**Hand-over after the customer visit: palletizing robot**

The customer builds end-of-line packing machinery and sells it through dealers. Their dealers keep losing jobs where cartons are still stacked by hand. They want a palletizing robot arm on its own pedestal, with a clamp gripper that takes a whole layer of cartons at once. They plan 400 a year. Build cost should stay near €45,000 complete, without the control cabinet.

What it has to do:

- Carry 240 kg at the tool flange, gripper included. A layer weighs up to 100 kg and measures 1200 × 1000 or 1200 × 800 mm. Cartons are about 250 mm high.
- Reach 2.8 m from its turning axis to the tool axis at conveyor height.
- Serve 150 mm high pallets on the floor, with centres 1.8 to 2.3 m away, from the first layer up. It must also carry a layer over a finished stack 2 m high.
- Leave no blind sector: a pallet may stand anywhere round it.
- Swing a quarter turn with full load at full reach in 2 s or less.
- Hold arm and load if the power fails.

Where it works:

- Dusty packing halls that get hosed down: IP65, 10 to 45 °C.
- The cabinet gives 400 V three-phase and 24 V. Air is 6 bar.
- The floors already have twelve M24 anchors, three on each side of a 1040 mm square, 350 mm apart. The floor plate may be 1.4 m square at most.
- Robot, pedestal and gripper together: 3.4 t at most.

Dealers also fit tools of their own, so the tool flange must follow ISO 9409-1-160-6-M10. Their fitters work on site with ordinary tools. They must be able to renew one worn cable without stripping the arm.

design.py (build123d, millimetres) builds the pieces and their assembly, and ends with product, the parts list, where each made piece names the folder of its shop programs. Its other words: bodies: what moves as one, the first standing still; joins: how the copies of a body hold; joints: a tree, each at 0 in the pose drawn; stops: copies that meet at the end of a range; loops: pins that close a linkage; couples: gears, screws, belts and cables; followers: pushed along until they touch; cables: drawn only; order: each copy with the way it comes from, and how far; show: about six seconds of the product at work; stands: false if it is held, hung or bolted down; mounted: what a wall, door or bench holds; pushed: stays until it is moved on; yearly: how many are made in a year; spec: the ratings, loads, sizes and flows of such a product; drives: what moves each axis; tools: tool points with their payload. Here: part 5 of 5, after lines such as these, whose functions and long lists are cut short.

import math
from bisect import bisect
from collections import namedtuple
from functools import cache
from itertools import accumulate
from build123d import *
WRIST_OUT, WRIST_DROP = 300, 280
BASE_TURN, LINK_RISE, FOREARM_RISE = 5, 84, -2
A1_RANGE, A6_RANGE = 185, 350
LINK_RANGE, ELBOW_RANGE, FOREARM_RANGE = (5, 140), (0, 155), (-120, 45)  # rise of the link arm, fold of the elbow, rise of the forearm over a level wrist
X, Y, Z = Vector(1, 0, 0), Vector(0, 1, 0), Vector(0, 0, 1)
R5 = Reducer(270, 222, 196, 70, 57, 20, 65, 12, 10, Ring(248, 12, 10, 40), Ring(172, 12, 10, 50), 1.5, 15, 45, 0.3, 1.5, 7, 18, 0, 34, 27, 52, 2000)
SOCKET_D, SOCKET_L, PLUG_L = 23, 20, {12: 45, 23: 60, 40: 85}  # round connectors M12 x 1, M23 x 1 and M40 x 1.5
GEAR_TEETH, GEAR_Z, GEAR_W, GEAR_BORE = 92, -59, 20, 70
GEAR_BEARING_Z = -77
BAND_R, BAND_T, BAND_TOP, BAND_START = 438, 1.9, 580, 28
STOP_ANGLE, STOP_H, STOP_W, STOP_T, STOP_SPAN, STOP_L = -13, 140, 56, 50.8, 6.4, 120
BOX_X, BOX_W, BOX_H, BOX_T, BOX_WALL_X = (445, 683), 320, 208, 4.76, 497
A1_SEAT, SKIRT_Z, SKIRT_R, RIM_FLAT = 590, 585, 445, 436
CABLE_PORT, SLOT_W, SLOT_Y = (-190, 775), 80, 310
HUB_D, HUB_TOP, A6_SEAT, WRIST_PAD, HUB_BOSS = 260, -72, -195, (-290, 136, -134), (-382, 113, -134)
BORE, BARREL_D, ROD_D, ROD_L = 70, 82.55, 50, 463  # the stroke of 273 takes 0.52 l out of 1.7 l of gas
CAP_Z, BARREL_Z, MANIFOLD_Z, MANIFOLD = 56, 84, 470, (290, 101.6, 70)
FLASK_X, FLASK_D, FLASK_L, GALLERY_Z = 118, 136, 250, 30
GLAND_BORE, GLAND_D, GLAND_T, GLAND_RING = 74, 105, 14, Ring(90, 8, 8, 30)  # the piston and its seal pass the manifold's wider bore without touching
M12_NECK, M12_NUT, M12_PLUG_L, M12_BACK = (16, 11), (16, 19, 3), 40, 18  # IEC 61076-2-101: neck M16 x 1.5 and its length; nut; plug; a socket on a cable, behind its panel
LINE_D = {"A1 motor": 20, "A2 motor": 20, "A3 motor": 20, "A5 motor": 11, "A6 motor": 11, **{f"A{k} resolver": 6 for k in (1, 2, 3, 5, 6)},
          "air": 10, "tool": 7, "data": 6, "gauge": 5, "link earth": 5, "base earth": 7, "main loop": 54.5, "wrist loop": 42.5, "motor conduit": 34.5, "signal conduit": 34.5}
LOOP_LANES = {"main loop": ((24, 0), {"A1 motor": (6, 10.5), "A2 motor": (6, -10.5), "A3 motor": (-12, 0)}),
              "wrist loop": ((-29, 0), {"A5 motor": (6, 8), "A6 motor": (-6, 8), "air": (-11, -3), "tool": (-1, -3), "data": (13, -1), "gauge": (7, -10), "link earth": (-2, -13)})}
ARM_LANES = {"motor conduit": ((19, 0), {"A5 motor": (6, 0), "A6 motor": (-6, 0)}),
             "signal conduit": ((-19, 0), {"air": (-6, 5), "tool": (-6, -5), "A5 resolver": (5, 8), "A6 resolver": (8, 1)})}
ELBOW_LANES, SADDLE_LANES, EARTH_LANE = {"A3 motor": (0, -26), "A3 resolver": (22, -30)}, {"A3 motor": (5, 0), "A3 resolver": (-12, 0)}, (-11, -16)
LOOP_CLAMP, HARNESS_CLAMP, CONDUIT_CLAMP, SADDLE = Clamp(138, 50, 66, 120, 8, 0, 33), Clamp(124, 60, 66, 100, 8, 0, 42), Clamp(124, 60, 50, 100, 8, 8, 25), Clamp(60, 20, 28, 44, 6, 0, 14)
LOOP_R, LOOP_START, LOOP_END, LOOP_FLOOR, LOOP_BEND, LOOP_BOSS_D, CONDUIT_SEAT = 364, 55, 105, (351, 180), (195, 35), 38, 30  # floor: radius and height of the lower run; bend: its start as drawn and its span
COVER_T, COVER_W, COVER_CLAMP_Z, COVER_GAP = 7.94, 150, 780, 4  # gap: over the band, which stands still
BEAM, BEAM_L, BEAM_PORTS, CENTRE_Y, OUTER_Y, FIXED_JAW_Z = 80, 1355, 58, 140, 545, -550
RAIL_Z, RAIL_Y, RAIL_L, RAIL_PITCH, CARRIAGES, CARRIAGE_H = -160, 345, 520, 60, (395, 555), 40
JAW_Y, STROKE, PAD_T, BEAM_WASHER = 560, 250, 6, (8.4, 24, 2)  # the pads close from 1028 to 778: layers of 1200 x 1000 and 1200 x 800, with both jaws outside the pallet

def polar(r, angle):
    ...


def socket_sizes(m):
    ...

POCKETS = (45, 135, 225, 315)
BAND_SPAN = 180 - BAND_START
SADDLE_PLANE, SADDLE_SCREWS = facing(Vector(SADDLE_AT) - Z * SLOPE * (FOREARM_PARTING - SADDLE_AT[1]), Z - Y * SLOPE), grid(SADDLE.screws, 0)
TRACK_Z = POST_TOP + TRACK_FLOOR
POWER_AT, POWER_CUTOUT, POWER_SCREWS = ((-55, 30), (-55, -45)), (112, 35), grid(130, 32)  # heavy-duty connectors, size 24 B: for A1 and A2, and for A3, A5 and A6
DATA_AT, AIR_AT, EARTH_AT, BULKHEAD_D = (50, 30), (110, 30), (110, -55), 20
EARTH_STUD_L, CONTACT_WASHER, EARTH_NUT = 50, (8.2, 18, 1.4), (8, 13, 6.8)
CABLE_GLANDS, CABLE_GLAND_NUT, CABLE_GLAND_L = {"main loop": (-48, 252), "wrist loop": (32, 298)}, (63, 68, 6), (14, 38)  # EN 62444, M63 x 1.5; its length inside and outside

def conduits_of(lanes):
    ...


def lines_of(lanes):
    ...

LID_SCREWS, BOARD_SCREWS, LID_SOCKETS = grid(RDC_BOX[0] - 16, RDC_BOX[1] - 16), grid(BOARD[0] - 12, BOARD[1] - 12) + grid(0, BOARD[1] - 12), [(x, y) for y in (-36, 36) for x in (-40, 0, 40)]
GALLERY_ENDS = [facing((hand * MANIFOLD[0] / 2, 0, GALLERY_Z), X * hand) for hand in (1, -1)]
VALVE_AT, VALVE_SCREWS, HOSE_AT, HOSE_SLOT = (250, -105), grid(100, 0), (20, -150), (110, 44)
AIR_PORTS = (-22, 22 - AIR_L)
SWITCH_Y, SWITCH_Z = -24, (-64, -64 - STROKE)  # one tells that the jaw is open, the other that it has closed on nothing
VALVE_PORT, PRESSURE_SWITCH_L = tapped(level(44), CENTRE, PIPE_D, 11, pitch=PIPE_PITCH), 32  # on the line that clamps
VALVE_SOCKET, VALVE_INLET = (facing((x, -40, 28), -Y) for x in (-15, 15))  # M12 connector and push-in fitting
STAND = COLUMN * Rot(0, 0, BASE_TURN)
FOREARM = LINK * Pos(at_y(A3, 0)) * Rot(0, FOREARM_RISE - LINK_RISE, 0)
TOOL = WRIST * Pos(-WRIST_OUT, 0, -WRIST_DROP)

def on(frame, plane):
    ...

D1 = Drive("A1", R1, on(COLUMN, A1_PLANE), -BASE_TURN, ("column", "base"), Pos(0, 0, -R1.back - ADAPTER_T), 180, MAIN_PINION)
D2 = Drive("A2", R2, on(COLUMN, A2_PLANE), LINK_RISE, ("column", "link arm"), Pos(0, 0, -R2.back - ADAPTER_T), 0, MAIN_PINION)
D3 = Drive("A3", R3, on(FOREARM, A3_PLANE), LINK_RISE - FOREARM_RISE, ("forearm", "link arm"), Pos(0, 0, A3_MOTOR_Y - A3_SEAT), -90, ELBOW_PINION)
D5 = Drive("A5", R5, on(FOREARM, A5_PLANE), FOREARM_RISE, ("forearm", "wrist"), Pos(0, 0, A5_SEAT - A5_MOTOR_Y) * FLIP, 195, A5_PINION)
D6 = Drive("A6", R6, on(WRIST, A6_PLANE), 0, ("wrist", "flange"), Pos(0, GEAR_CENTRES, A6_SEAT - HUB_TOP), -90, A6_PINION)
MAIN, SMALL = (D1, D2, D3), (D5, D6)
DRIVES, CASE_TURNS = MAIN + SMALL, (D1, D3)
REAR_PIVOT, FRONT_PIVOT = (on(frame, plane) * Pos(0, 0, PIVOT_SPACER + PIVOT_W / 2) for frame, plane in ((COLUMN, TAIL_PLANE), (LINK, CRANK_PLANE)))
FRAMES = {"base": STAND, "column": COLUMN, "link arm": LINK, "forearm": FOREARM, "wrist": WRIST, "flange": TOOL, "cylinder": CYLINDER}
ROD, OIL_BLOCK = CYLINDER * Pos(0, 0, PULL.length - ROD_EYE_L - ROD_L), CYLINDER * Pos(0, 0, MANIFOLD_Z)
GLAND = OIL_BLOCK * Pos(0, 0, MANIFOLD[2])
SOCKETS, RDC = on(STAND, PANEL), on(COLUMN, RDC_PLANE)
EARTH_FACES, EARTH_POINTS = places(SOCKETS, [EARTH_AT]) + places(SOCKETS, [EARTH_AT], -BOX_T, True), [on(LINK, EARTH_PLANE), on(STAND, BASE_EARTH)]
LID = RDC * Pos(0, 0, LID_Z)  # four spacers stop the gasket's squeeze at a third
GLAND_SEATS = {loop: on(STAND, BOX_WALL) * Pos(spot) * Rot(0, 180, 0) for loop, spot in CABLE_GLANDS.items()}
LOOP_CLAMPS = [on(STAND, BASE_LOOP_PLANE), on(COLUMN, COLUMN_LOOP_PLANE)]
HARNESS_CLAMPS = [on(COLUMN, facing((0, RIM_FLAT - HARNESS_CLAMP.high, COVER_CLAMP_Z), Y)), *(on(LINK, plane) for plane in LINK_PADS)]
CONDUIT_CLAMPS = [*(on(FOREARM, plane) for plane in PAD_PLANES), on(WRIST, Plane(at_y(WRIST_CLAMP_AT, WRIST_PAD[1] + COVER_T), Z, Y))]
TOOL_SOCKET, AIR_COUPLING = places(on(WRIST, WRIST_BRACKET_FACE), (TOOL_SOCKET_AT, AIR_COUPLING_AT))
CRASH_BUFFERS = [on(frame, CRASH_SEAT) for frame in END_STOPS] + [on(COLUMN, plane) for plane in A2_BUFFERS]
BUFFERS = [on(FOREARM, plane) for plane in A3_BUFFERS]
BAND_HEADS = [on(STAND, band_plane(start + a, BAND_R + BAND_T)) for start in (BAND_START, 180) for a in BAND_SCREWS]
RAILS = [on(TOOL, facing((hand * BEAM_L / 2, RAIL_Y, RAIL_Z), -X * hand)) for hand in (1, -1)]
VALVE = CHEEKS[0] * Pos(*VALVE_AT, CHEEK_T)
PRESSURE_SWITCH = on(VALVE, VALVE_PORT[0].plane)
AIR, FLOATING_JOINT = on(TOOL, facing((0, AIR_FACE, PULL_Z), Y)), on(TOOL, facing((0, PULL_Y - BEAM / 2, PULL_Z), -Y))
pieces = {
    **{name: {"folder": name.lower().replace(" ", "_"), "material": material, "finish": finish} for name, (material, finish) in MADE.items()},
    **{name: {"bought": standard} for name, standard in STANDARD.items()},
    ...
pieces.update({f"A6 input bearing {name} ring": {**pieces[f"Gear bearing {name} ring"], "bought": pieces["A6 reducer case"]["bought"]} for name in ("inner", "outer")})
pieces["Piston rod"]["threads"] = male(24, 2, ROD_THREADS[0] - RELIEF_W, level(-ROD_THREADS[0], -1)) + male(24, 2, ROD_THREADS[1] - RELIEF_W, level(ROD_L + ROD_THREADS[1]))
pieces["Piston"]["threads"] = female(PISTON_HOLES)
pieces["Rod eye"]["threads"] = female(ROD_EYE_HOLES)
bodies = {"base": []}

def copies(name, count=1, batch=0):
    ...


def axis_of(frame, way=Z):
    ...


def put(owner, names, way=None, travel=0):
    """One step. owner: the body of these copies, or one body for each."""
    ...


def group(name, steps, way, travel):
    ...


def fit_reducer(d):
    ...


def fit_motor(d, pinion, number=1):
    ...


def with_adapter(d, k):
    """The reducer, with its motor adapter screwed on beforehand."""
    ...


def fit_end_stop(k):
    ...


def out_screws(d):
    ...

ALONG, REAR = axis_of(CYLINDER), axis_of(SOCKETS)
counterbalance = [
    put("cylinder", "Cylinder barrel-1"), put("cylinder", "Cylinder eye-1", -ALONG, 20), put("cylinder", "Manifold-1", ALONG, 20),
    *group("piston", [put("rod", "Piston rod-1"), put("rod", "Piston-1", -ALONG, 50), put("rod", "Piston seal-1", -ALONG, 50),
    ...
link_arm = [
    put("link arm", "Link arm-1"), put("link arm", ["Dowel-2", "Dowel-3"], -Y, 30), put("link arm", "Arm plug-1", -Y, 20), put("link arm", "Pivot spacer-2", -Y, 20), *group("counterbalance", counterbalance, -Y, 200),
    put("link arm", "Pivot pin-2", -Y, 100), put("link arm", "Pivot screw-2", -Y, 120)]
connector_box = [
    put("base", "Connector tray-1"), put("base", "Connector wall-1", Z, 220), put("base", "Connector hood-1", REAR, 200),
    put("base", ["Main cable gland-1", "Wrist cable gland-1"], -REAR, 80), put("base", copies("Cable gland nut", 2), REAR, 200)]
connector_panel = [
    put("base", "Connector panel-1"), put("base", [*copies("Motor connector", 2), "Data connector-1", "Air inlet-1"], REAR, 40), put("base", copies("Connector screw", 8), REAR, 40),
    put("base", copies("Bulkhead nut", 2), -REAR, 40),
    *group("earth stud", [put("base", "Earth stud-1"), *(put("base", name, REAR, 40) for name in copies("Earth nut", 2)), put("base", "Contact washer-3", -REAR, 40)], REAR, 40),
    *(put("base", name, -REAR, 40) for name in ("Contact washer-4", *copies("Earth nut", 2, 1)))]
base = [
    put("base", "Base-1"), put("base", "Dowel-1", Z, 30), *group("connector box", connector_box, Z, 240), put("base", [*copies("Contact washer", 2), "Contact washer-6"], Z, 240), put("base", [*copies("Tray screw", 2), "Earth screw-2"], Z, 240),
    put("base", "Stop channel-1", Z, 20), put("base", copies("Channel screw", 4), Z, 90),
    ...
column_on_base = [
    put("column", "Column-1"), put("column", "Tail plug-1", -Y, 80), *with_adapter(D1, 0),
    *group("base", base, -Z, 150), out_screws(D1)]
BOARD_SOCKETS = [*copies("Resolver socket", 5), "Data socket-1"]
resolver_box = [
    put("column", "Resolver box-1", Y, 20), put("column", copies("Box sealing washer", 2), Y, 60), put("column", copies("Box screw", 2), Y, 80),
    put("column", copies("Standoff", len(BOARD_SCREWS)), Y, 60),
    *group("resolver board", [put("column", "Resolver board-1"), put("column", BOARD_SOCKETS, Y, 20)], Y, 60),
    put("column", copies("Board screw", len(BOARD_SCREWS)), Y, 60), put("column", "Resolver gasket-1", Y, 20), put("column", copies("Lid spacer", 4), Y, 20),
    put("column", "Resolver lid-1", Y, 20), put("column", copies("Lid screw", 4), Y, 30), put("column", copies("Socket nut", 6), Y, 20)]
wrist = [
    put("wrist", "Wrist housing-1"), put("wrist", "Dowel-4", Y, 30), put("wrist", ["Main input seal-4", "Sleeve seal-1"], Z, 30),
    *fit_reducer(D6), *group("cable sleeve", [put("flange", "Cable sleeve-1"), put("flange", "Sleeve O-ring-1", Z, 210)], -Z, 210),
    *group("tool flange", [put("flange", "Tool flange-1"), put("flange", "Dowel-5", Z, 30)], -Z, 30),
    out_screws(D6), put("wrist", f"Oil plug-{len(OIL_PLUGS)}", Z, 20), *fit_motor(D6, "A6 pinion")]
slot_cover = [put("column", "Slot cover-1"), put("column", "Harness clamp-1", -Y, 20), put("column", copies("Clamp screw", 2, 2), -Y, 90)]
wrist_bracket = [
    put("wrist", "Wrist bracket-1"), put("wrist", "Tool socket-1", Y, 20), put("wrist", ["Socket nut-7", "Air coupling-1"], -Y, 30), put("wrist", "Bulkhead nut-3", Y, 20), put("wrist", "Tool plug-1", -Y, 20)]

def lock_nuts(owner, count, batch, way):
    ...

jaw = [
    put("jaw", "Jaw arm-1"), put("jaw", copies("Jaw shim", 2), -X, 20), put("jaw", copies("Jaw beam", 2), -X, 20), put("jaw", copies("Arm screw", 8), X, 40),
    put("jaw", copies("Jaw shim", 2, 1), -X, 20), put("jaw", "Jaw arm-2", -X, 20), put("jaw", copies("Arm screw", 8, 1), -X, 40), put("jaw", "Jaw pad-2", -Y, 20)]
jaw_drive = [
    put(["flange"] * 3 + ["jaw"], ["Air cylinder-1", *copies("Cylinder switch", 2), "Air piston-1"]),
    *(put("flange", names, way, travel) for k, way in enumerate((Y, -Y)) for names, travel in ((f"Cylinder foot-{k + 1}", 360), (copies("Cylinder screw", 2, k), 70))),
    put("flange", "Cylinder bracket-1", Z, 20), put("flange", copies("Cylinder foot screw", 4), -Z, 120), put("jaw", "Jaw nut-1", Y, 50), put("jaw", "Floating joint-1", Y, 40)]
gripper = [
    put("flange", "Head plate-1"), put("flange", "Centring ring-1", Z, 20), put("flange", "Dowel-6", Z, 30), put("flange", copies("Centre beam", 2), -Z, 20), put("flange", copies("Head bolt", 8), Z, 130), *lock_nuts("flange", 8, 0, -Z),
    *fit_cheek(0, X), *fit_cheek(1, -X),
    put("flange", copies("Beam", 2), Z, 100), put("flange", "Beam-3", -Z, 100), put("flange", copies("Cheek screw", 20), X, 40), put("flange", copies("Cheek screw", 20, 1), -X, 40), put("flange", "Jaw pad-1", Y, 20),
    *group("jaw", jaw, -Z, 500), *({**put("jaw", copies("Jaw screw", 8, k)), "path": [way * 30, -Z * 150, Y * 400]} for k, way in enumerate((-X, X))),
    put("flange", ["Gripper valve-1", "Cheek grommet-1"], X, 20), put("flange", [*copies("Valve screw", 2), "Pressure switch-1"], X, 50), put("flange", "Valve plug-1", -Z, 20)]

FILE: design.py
# Each line is drawn through its conduits and its gland from the far end, and its contacts are then clipped into the panel's connectors; so it is also renewed singly.
# The loop is laid in the base before the base is bolted on under the column, and slid sideways into the column's slot while the band is off. Oil and gas are filled last.
order = [
    put("base", "Pedestal sole-1"), *(put("base", name, Z, 900) for name in copies("Pedestal side", 4)), put("base", "Pedestal top-1", Z, 20), put("base", ["Foot pin-1", "Flat-sided pin-1"], Z, 30),
    *group("column on base", column_on_base, Z, 60),
    *({**put("base", copies(name, 2, k)), "path": [Z * 90, axis_of(STAND, Vector(polar(300, a)))]} for k, a in enumerate(POCKETS) for name in ("Foot washer", "Foot bolt")),
    *fit_motor(D1, "Main pinion"), *with_adapter(D2, 1), *(put("column", f"End buffer-{k + 1}", axis_of(CRASH_BUFFERS[k]), 30) for k in (2, 3)), *resolver_box,
    put("column", "Pivot spacer-1", Y, 20), *group("link arm", link_arm, Y, 350), out_screws(D2), put("column", "Pivot pin-1", Y, 100), put("column", "Pivot screw-1", Y, 120), *fit_motor(D2, "Main pinion", 2),
    *group("forearm", [put("forearm", "Forearm-1"), put("forearm", "Arm plug-2", Y, 20), *fit_reducer(D3), *fit_reducer(D5), *(put("forearm", f"Buffer-{k + 1}", axis_of(BUFFERS[k]), 30) for k in (0, 1))], -Y, 120),
    out_screws(D3), *fit_motor(D3, "Elbow pinion"), *group("wrist", wrist, -Y, 200), put("wrist", copies("A5 output washer", R5.out_ring.count), -Y, 80), out_screws(D5), *fit_motor(D5, "A5 pinion"),
    put("column", "Column grommet-1", Y, 40), put("column", "Column loop clamp-1", -axis_of(LOOP_CLAMPS[1], X), 200), put("column", copies("Clamp screw", 2, 1), -Z, 90),
    put("link arm", "Contact washer-5", Y, 170), put("link arm", "Earth screw-1", Y, 170), *group("slot cover", slot_cover, Y, 100), put("column", copies("Cover screw", 2), Y, 30),
    put("link arm", ["Harness clamp-2", "Harness clamp-3"], Y, 70), put("link arm", copies("Clamp screw", 10)[6:], Y, 90), *group("wrist bracket", wrist_bracket, Y, 70), put("wrist", copies("Wrist bracket screw", 2), Y, 40),
    *(put(owner, names, Y, 70) for k, owner in enumerate(("forearm", "forearm", "wrist")) for names in (f"Conduit clamp-{k + 1}", copies("Harness screw", 2, k))),
    put("column", [*copies("Lead plug", 5), "Data plug-1"], Y, 20),
    put("forearm", "Cable saddle-1", Z, 20), put("forearm", copies("Saddle screw", 2), axis_of(on(FOREARM, SADDLE_PLANE)), 40),
    *(put("base", f"Band-{k + 1}", axis_of(STAND, Vector(polar(1, start + BAND_SPAN / 2))), 450) for k, start in enumerate((BAND_START, 180))),
    *(put("base", name, axis_of(head), 20) for name, head in zip(copies("Band screw", 10), BAND_HEADS)),
    put("column", "Stop dog-1", -Z, 30), put("column", copies("Dog screw", 2), -Z, 100), *fit_end_stop(0), *fit_end_stop(1),
    *group("gripper", gripper, -Z, 40), put("flange", copies("Tool screw", 6), -Z, 50),
    *group("jaw drive", jaw_drive, -Z, 500), put("flange", copies("Bracket bolt", 4), -Z, 250), put("jaw", copies("Joint bolt", 2), -Y, 120), *lock_nuts("jaw", 2, 4, Y)]


# ---------------------------------------------------------------- joints
def hinge(name, parent, child, frame, way=Z, **more):
    return {"name": name, "type": "hinge", "on": parent, "moves": child, "at": frame.position, "axis": axis_of(frame, way), **more}


def gearing(d):
    """Hinges and couples from the motor over planets, eccentrics and discs to the axis."""
    n, r, s = d.name, d.r, d.s
    pinion = {D1: "Main pinion-1", D2: "Main pinion-2", D3: "Elbow pinion-1"}.get(d, f"{n} pinion-1")
    hinges = [hinge(f"{n} rotor", d.motor_body, f"{n} rotor", d.motor * Pos(0, 0, -12), -Z if d is D5 else Z)]
    pairs = [{"follows": "centre gear" if r.bore else f"{n} rotor", "drive": n, "ratio": d.ratio, "planet": True, "between": ["Centre gear-1" if r.bore else pinion, f"{n} planet crank-1"]}]
    for k, crank in enumerate(d.cranks, 1):
        hinges.append(hinge(f"{n} crank {k}", d.carrier_body, f"{n} crank {k}", crank * Pos(0, 0, s.discs)))
        pairs.append({"follows": f"{n} crank {k}", "drive": f"{n} disc 1", "ratio": -1, "unit": True, "between": [f"{n} planet crank-{k}", f"{n} cycloid disc-1"]})
    for k, disc in enumerate(d.discs, 1):
        hinges.append(hinge(f"{n} disc {k}", f"{n} crank 1", f"{n} disc {k}", disc * Pos(s.cranks if k == 1 else -s.cranks, 0, s.disc_w / 2)))
        pairs.insert(0, {"follows": f"{n} disc {k}", "drive": n, "ratio": r.pin_count, "unit": True, "between": [f"{n} cycloid disc-{k}", f"{n} reducer {'case' if d in CASE_TURNS else 'carrier'}-1"]})
    if r.bore:
        hinges.append(hinge("centre gear", d.case_body, "centre gear", d.case * Pos(0, 0, GEAR_BEARING_Z + 5)))
        pairs.append({"follows": f"{n} rotor", "drive": "centre gear", "ratio": -GEAR_TEETH / d.pinion.teeth, "between": [pinion, "Centre gear-1"]})
    return hinges, pairs


def main_axis(d, parent, child, ends, drawn=0):
    return hinge(d.name, parent, child, d.bearings[1], -Z if d in CASE_TURNS else Z, range=[end - drawn for end in ends])


STOP_TRAVEL = 13.4
joints = [
    main_axis(D1, "base", "column", (-A1_RANGE, A1_RANGE), -BASE_TURN), main_axis(D2, "column", "link arm", LINK_RANGE, LINK_RISE),
    main_axis(D3, "link arm", "forearm", ELBOW_RANGE, LINK_RISE - FOREARM_RISE), main_axis(D5, "forearm", "wrist", FOREARM_RANGE, FOREARM_RISE), main_axis(D6, "wrist", "flange", (-A6_RANGE, A6_RANGE)),
    {"name": "jaw", "type": "slide", "on": "flange", "moves": "jaw", "at": (RAILS[0] * Pos(CARRIAGES[1] - RAIL_Y, 0, 12)).position, "axis": -Y, "range": [0, STROKE]},
    hinge("cylinder swing", "column", "cylinder", REAR_PIVOT),
    {"name": "rod stroke", "type": "slide", "on": "cylinder", "moves": "rod", "at": GLAND.position, "axis": ALONG},
    hinge("trailing stop", "base", "trailing stop", STAND * Pos(0, 0, TRACK_Z + 10), range=[-STOP_TRAVEL - STOP_ANGLE, STOP_TRAVEL - STOP_ANGLE]),
    *(joint for d in DRIVES for joint in gearing(d)[0])]

joins = [
    *([side_, plate, "weld"] for side_ in copies("Pedestal side", 4) for plate in ("Pedestal sole-1", "Pedestal top-1")),  # MAG fillet welds
    *([f"Pedestal side-{k + 1}", f"Pedestal side-{(k + 1) % 4 + 1}", "weld"] for k in range(4)),
    ["Cylinder eye-1", "Cylinder barrel-1", "weld"], ["Manifold-1", "Cylinder barrel-1", "weld"],
    ["Connector wall-1", "Connector tray-1", "weld"], ["Connector hood-1", "Connector tray-1", "weld"], ["Connector hood-1", "Connector wall-1", "weld"],
    *([pin, "Pedestal top-1", "press"] for pin in ["Foot pin-1", "Flat-sided pin-1"]),
    *([f"Dowel-{k}", f"{name}-1", "press"] for k, name in enumerate(("Base", "Link arm", "Link arm", "Wrist housing", "Tool flange", "Head plate"), 1)),
    *([f"Main input seal-{k}", f"{d.name} reducer case-1", "press"] for k, d in enumerate(MAIN, 1)), ["Wrist input seal-1", "A5 reducer carrier-1", "press"],
    ["Main input seal-4", "Wrist housing-1", "press"], ["Sleeve seal-1", "Wrist housing-1", "press"],
    ["Gear bearing inner ring-1", "Centre gear-1", "press"],
    ["Pivot outer ring-1", "Cylinder eye-1", "press"], ["Pivot outer ring-2", "Rod eye-1", "press"], ["Circlip-1", "Cylinder eye-1", "snap"], ["Circlip-2", "Rod eye-1", "snap"],
    ["Tail plug-1", "Column-1", "press"], ["Arm plug-1", "Link arm-1", "press"], ["Arm plug-2", "Forearm-1", "press"], ["Jaw pad-1", "Beam-3", "glue"], ["Jaw pad-2", "Jaw beam-2", "glue"],
    *([socket, "Resolver board-1", "solder"] for socket in BOARD_SOCKETS), ["Column grommet-1", "Column-1", "press"], ["Cheek grommet-1", "Gripper cheek-1", "press"]]


# ---------------------------------------------------------------- cables
def via(owner, *points):
    """Points (x, y, z, dx, dy, dz) in that body's frame."""
    return [[owner, (FRAMES[owner] * Pos(p[:3])).position, axis_of(FRAMES[owner], Vector(p[3:]).normalized())] for p in points]


def port(owner, frame, at, way):
    return [[owner, (frame * Pos(at)).position, axis_of(frame, Vector(way))]]


def plug(d, k):
    return port(d.motor_body, d.plugs[k], (0, 0, PLUG_L[socket_sizes(d.pinion.motor)[k]]), -Z)


def box_plug(k):
    return port("column", LID, (*LID_SOCKETS[k], M12_NECK[1] + M12_PLUG_L), -Z)


def backwards(way):
    return [[owner, point, -heading] for owner, point, heading in way[::-1]]


def cable(d, through, finish="black rubber"):
    return {"d": d, "finish": finish, "through": through}


def through(owner, clamp, c):
    """The two stations of a bundle in a clamp. A station is a body and a frame whose z runs along the bundle."""
    return [(owner, clamp * Pos(0, hand * c.width / 2, c.axis) * Rot(90, 0, 0)) for hand in (1, -1)]


def stations(owner, *points, up=Y):
    """Points (x, y, z, dx, dy, dz) in that body's frame, where a bundle lies flat across up."""
    return [(owner, on(FRAMES[owner], Plane(p[:3], up.cross(Vector(p[3:])), p[3:]))) for p in points]


def along(way, lane):
    return [p for owner, frame in way for p in port(owner, frame, lane, Z)]


def round_neck(angle, roll):
    """A station of the A1 loop, at that angle of the base and so many degrees round the bend that starts there."""
    (r0, z0), (c, s) = LOOP_FLOOR, polar(1, roll)
    out, up = (LOOP_R - r0) / 2, (SKIRT_Z - LOOP_CLAMP.axis - z0) / 2
    r = r0 + out * (1 - c)
    station = Plane((r, 0, z0 + up * (1 - c)), -X, (out * s, r * math.radians(LOOP_BEND[1]) * c, up * s))
    return "base" if roll < 180 else "column", on(STAND * Rot(0, 0, angle + LOOP_BEND[1] * s), station)


LOOP_WAY = [*through("base", LOOP_CLAMPS[0], LOOP_CLAMP), *(round_neck(angle, 0) for angle in (110, 155)), *(round_neck(LOOP_BEND[0], roll) for roll in range(0, 181, 45)), round_neck(150, 180),
            *through("column", LOOP_CLAMPS[1], LOOP_CLAMP)]
# The bows at A2, A3 and A5 hold the slack for their whole ranges.
LINK_WAY = [*through("column", HARNESS_CLAMPS[0], HARNESS_CLAMP), *stations("column", (-280, 570, 1020, -1, 0.05, 0)), *through("link arm", HARNESS_CLAMPS[1], HARNESS_CLAMP),
            *stations("link arm", (-366, 392, 0, -0.64, -0.77, 0), (-560, 312, 0, -1, -0.1, 0), (-820, 288, 0, -1, 0, 0), (-980, 348, 0, -0.77, 0.64, 0)), *through("link arm", HARNESS_CLAMPS[2], HARNESS_CLAMP)]
FOREARM_WAY = [*stations("forearm", (-200, 450, 75, -1, -0.3, 0.05)), *through("forearm", CONDUIT_CLAMPS[0], CONDUIT_CLAMP), *through("forearm", CONDUIT_CLAMPS[1], CONDUIT_CLAMP),
               *stations("forearm", (-979, 227, -4, -1, 0.7, -0.25)), *stations("wrist", (27, 256, -54, -1, -0.1, -0.8), (-55, 214, -106, -1, -0.95, -0.4)), *through("wrist", CONDUIT_CLAMPS[2], CONDUIT_CLAMP)]
TO_LOOP = {"main loop": stations("base", (325, 10, 246, -0.6, 0.8, -0.05), (272, 150, 236, -0.25, 1, -0.08), up=Z),
           "wrist loop": stations("base", (425, 32, 297, -1, 0, -0.06), (328, 125, 262, -0.15, 1, -0.25), up=Z)}


def in_gland(loop):
    return [("base", GLAND_SEATS[loop] * Pos(0, 0, z)) for z in (-CABLE_GLAND_L[0], CABLE_GLAND_L[1])]


def to_column(line, connector, across=0, up=0):
    """From its contacts in the panel through gland and A1 loop."""
    loop = next(name for name, (_, lines) in LOOP_LANES.items() if line in lines)
    contacts = port("base", SOCKETS, (connector[0] + across, connector[1] + up, -24 if connector in POWER_AT else -18), -Z)
    return contacts + along(in_gland(loop) + TO_LOOP[loop], LOOP_LANES[loop][1][line]) + along(LOOP_WAY, lines_of(LOOP_LANES)[line])


def up_slot(x, y, z=SKIRT_Z + 45):
    return via("column", (x, y, z, 0, 0, 1))


def loop_conduit(loop):
    ends = [(owner, frame * Pos(0, 0, hand * CONDUIT_SEAT)) for (owner, frame), hand in ((LOOP_WAY[1], -1), (LOOP_WAY[-2], 1))]
    return along([ends[0], *LOOP_WAY[1:-1], ends[1]], LOOP_LANES[loop][0])


def to_wrist(line):
    return along(LINK_WAY + FOREARM_WAY, (conduits_of(ARM_LANES) | lines_of(ARM_LANES))[line])


def to_elbow(line, *bow):
    """Beside the conduits through the link arm, then over the forearm's back and through the saddle."""
    return along(LINK_WAY, ELBOW_LANES[line]) + via("forearm", *bow) + along(through("forearm", on(FOREARM, SADDLE_PLANE), SADDLE), SADDLE_LANES[line])


def into_column(dx, dz):
    return via("column", (CABLE_PORT[0] + dx, 170, CABLE_PORT[1] + dz, 0, -1, 0), (CABLE_PORT[0] + dx, 80, CABLE_PORT[1] + dz, 0, -1, 0))


def from_resolver_box(k, y, z):
    return backwards(box_plug(k)) + via("column", (280, y - 30, z, -1, 0.4, 0), (70, y, z, -1, 0, 0))


def to_gripper(dx):
    """Through the hollow wrist, where A6 twists it, and out to the valve."""
    return (via("wrist", (dx - WRIST_OUT, 0, HUB_TOP - 10, 0, 0, -1))
            + via("flange", (dx, 0, -20, 0, 0, -1), (90, dx, dx - 75, 1, 0, 0), (480, 20 + dx, -125, 1, 0, -0.2), (BEAM_L / 2 + 10, HOSE_AT[0] + dx, HOSE_AT[1], 1, 0, 0),
                  (BEAM_L / 2 + 60, 100 + dx, -300, 0, 0.3, -1), (BEAM_L / 2 + 50, 170, 2 * dx - 420, 0, 1, 0)))


def from_valve(x, y, lane):
    """Through the cheek to the cylinder."""
    return port("flange", VALVE, (x, y, 34), -X) + via("flange", (BEAM_L / 2, HOSE_AT[0] + lane, HOSE_AT[1], -1, 0, 0), (500, HOSE_AT[0] + lane, RAIL_Z, -1, 0, 0))


# Supply rails, all from the cabinet, whose two-channel stop circuit cuts the amplifiers and drops the brakes:
#   400 V three-phase from five servo amplifiers, which limit and fuse it, at the two motor connectors. Each motor has a shielded cable of its own, whose earth core also earths the casting that carries it.
#     A1, A2, A3: 26 A (72 A for a second) on 10 mm2 for 90 C, which bears 42 A for good with three cables in the loop's conduit; contacts of 100 A at the base and 75 A at the motor.
#     A5, A6: 10 A (27 A) on 2.5 mm2, which bears 18 A in the conduits; contacts of 40 A and 30 A.
#   24 V 7 A for the five brakes, from the brake outputs, on two more cores of each motor cable.
#   24 V 1 A at the data connector, for the resolver board (0.2 A) and the gripper's valve and switches (0.15 A). Air, 6 bar, at the air inlet. Earth at the stud beside it, 16 mm2 to base and pedestal.
# Each motor and its brake: motor connector, own cable, power plug. Each resolver and temperature sensor: resolver plug, own cable, lead plug, socket J2 to J6 of the board.
# Both coils of the valve, both cylinder switches and the pressure switch: valve plug, twist lead, tool plug and socket, tool cable, data connector, outputs and inputs of the cabinet.
# The contact of the counterbalance's gauge: own cable, data connector, an input of the cabinet.
BLUE, GREEN = "#1f56c8 plastic", "green plastic"
harness = {
    "A1 motor": to_column("A1 motor", POWER_AT[0], 15) + up_slot(26, 340, 645) + via("column", (-85, 290, 762, -0.9, -0.42, 0.1)) + into_column(12, -10) + via("column", (-218, 13, 772, -0.9, -0.42, 0.07), (-278, -4, 845, 0.1, 0, 1)) + plug(D1, 0),
    "A2 motor": (to_column("A2 motor", POWER_AT[0], -25) + up_slot(1, 340, 628) + via("column", (-105, 305, 735, -0.85, -0.37, 0.37)) + into_column(-12, -10)
                 + via("column", (-205, -20, 735, 0, -1, -0.1), (-222, -150, 790, -0.1, -0.7, 0.7), (-228, -203, 970, 0, -0.1, 1)) + plug(D2, 0)),
    "A3 motor": (to_column("A3 motor", POWER_AT[1], -15) + up_slot(5, 368) + to_elbow("A3 motor", (-85, 392, 90, -0.55, -0.1, 0.8), (-190, 230, 240, -0.15, -1, 0.1))
                 + via("forearm", (-110, -215, 285, 0.65, -0.75, 0.15)) + plug(D3, 0)),
    "A5 motor": (to_column("A5 motor", POWER_AT[1], 20) + up_slot(22, 396) + to_wrist("A5 motor")
                 + via("wrist", (-275, 166, -45, 0, -0.15, 1), (-240, 70, 15, 0.3, -0.9, 0.2), (-220, -120, 50, 0.1, -1, 0.1)) + plug(D5, 0)),
    "A6 motor": to_column("A6 motor", POWER_AT[1], 34) + up_slot(10, 410) + to_wrist("A6 motor") + via("wrist", (-292, 168, -45, -0.05, -0.1, 1)) + plug(D6, 0),
    "A1 resolver": from_resolver_box(0, 318, 815) + into_column(12, 14) + via("column", (-215, 30, 900, -0.1, 0, 1)) + plug(D1, 1),
    "A2 resolver": from_resolver_box(1, 330, 815) + into_column(-12, 14) + via("column", (-285, -100, 850, 0, -0.9, 0.4), (-290, -270, 990, 0, -0.1, 1)) + plug(D2, 1),
    "A3 resolver": (from_resolver_box(2, 382, 715) + to_elbow("A3 resolver", (-68, 392, 104, -0.55, -0.1, 0.8), (-198, 230, 258, -0.2, -1, 0))
                    + via("forearm", (-142, -220, 233, 0.65, -0.75, 0.15)) + plug(D3, 1)),
    "A5 resolver": (from_resolver_box(3, 428, 705) + to_wrist("A5 resolver")
                    + via("wrist", (-304, 178, -45, 0, -0.1, 1), (-250, 75, 34, 0.4, -0.9, 0.1), (-212, -190, 0, 0, -1, -0.2)) + plug(D5, 1)),
    "A6 resolver": from_resolver_box(4, 424, 692) + to_wrist("A6 resolver") + via("wrist", (-306, 168, -45, 0, 0, 1)) + plug(D6, 1),
    "data": to_column("data", DATA_AT, 0, 5) + up_slot(26, 378) + backwards(from_resolver_box(5, 380, 680)),
    "gauge": (to_column("gauge", DATA_AT, -5, -3) + up_slot(-12, 386, 615) + via("column", (60, 392, 668, 1, 0, 0.2), (270, 350, 830, 0.3, -0.2, 1))
              + via("cylinder", (0, 80, 220, 0.3, 0, 1), (120, 84, MANIFOLD_Z - 20, 0.6, 0, 0.8)) + port("cylinder", on(OIL_BLOCK, GALLERY_ENDS[0]), (25, 0, 24), -X)),
    "tool": to_column("tool", DATA_AT, 4, -3) + up_slot(-15, 400) + to_wrist("tool") + via("wrist", (-325, 195, -85, -0.3, 0.3, 1)) + port("wrist", TOOL_SOCKET, (0, 0, -M12_BACK), Z),
    "air": to_column("air", AIR_AT) + up_slot(-18, 413) + to_wrist("air") + via("wrist", (-358, 200, -95, -0.4, 0.2, 1)) + port("wrist", AIR_COUPLING, (0, 0, COVER_T - 18), Z),
    "base earth": (port("base", EARTH_FACES[1], (0, 0, (EARTH_STUD_L - BOX_T) / 2), Z) + along(in_gland("wrist loop"), EARTH_LANE)
                   + via("base", (385, 15, 228, 0, -0.3, -1)) + port("base", EARTH_POINTS[1], (-6, 0, 6), X)),
    "link earth": (to_column("link earth", POWER_AT[1], 46) + up_slot(-32, 400) + via("column", (-330, 450, 830, -0.7, 0, 0.7), (-460, 420, 1000, -0.45, -0.7, 0.5))
                   + port("link arm", EARTH_POINTS[0], (0, 0, 8), -Z)),
    **{loop: loop_conduit(loop) for loop in LOOP_LANES}, **{conduit: to_wrist(conduit) for conduit in ARM_LANES}}
cables = [
    *(cable(LINE_D[line], way, BLUE if line == "air" else GREEN if "earth" in line else "black rubber") for line, way in harness.items()),
    # The two leads that A6 twists wear first; they unplug at both ends.
    cable(LINE_D["air"], port("wrist", AIR_COUPLING, (0, 0, COVER_T + 28), Z) + to_gripper(-10) + port("flange", on(VALVE, VALVE_INLET), (0, 0, 0), -Z), BLUE),
    cable(LINE_D["tool"], port("wrist", TOOL_SOCKET, (0, 0, M12_NECK[1] + M12_PLUG_L), Z) + to_gripper(10) + port("flange", on(VALVE, VALVE_SOCKET), (0, 0, PLUG_L[12]), -Z)),
    *(cable(3, from_valve(-30, y, lane) + port("flange", AIR, (49, SWITCH_Y, z), -X)) for y, lane, z in zip((32, 44), (24, -24), SWITCH_Z)),
    cable(4, port("flange", PRESSURE_SWITCH, (0, 0, PRESSURE_SWITCH_L), Z) + port("flange", PRESSURE_SWITCH, (0, 20, PRESSURE_SWITCH_L + 20), Y) + port("flange", PRESSURE_SWITCH, (0, 40, -2), -Z)),
    *(cable(8, from_valve(-40, y, lane) + port("flange", AIR, (65, 0, z), -X), BLUE) for y, lane, z in zip((-12, 12), (38, -38), AIR_PORTS))]


def servo(d, speed):
    """What the motor gives through the gearing at 85% efficiency, and no more than the reducer is rated for."""
    size, k, (rated, peak) = ("Main", MAIN.index(d), (36, 100)) if d in MAIN else ("Wrist", SMALL.index(d), (14, 38))
    gain = 0.85 * d.ratio * (0.9 * GEAR_TEETH / d.pinion.teeth if d is D6 else 1)
    return {"joint": d.name, "by": [f"{size} motor stator-{k + 1}", f"{size} motor rotor-{k + 1}"],
            "rated": int(min(gain * rated, d.r.rated)), "peak": int(min(gain * peak, 2.5 * d.r.rated)), "speed": speed, "brake": True}


def reach_to(turn, link_rise, forearm_rise, twist):
    """A pose with the flange level."""
    a2, a5 = link_rise - LINK_RISE, forearm_rise - FOREARM_RISE
    return {"A1": turn, "A2": a2, "A3": a2 - a5, "A5": a5, "A6": twist}


PAYLOAD = 240
product = {
    "name": "Five-axis palletizing robot",
    "yearly": 400,
    "pieces": pieces,
    "bodies": bodies,
    "joins": joins,
    "joints": joints,
    "loops": [{"between": ["rod", "link arm"], "at": FRONT_PIVOT.position, "axis": Y}],
    "couples": [pair for d in DRIVES for pair in gearing(d)[1]],
    "stops": [{"joint": "jaw", "at": at, "between": ["Air piston-1", "Air cylinder-1"]} for at in (0, STROKE)],
    "followers": [{"joint": "trailing stop", "between": ["Trailing stop-1", "Stop dog-1"], "pushed": True}],
    # Gravity puts 13 kN m on A2 at full reach, with 240 kg of gripper and load, and 5.9 with the gripper empty and low; its brake holds 15.7.
    # The counterbalance is filled to 115 bar at 20 C, link arm upright. At full stroke it rests at 170 bar (8.2 kN m); a quick stroke gives 215 bar (10.4 kN m), and at 55 C 250 bar (12 kN m), 71% of what bursts its disc.
    "drives": [*(servo(d, speed) for d, speed in zip(DRIVES, (105, 101, 107, 173, 242))),
               {"joint": "jaw", "by": ["Air cylinder-1", "Air piston-1"], "rated": 2450, "peak": 2450, "speed": 300}],
    "tools": [{"on": "Tool flange-1", "at": TOOL.position, "payload_kg": PAYLOAD}],
    "cables": cables,
    "order": order,
    "show": [{"move": {"jaw": 150}, "seconds": 0.6}, {"move": reach_to(0, 88, 12, 0), "seconds": 0.7}, {"move": reach_to(95, 75, 5, 90), "seconds": 1.4},
             {"move": reach_to(95, 22, -62, 90), "seconds": 1.3}, {"move": {"jaw": 0}, "seconds": 0.6}, {"move": reach_to(95, 75, 5, 90), "seconds": 1.1}, {"move": reach_to(0, LINK_RISE, FOREARM_RISE, 0), "seconds": 1.3}],
    "stands": False,
    "mounted": ["Pedestal sole-1"],
    # IP65 holds for drives, connector box, resolver box and plugs. Only sheathed cables lie in base, column and link arm, which drain by their holes.
    "spec": {"grams": 2970000, "volts": 400, "ip": 65,
             "flows": [{"of": "oil", "bar": 250, "in": (OIL_BLOCK * Pos(0, (ROD_D + GLAND_BORE) / 4, GALLERY_Z)).position, "out": (OIL_BLOCK * Pos(FLASK_X, 0, 20)).position, "bore": 8}]},
}
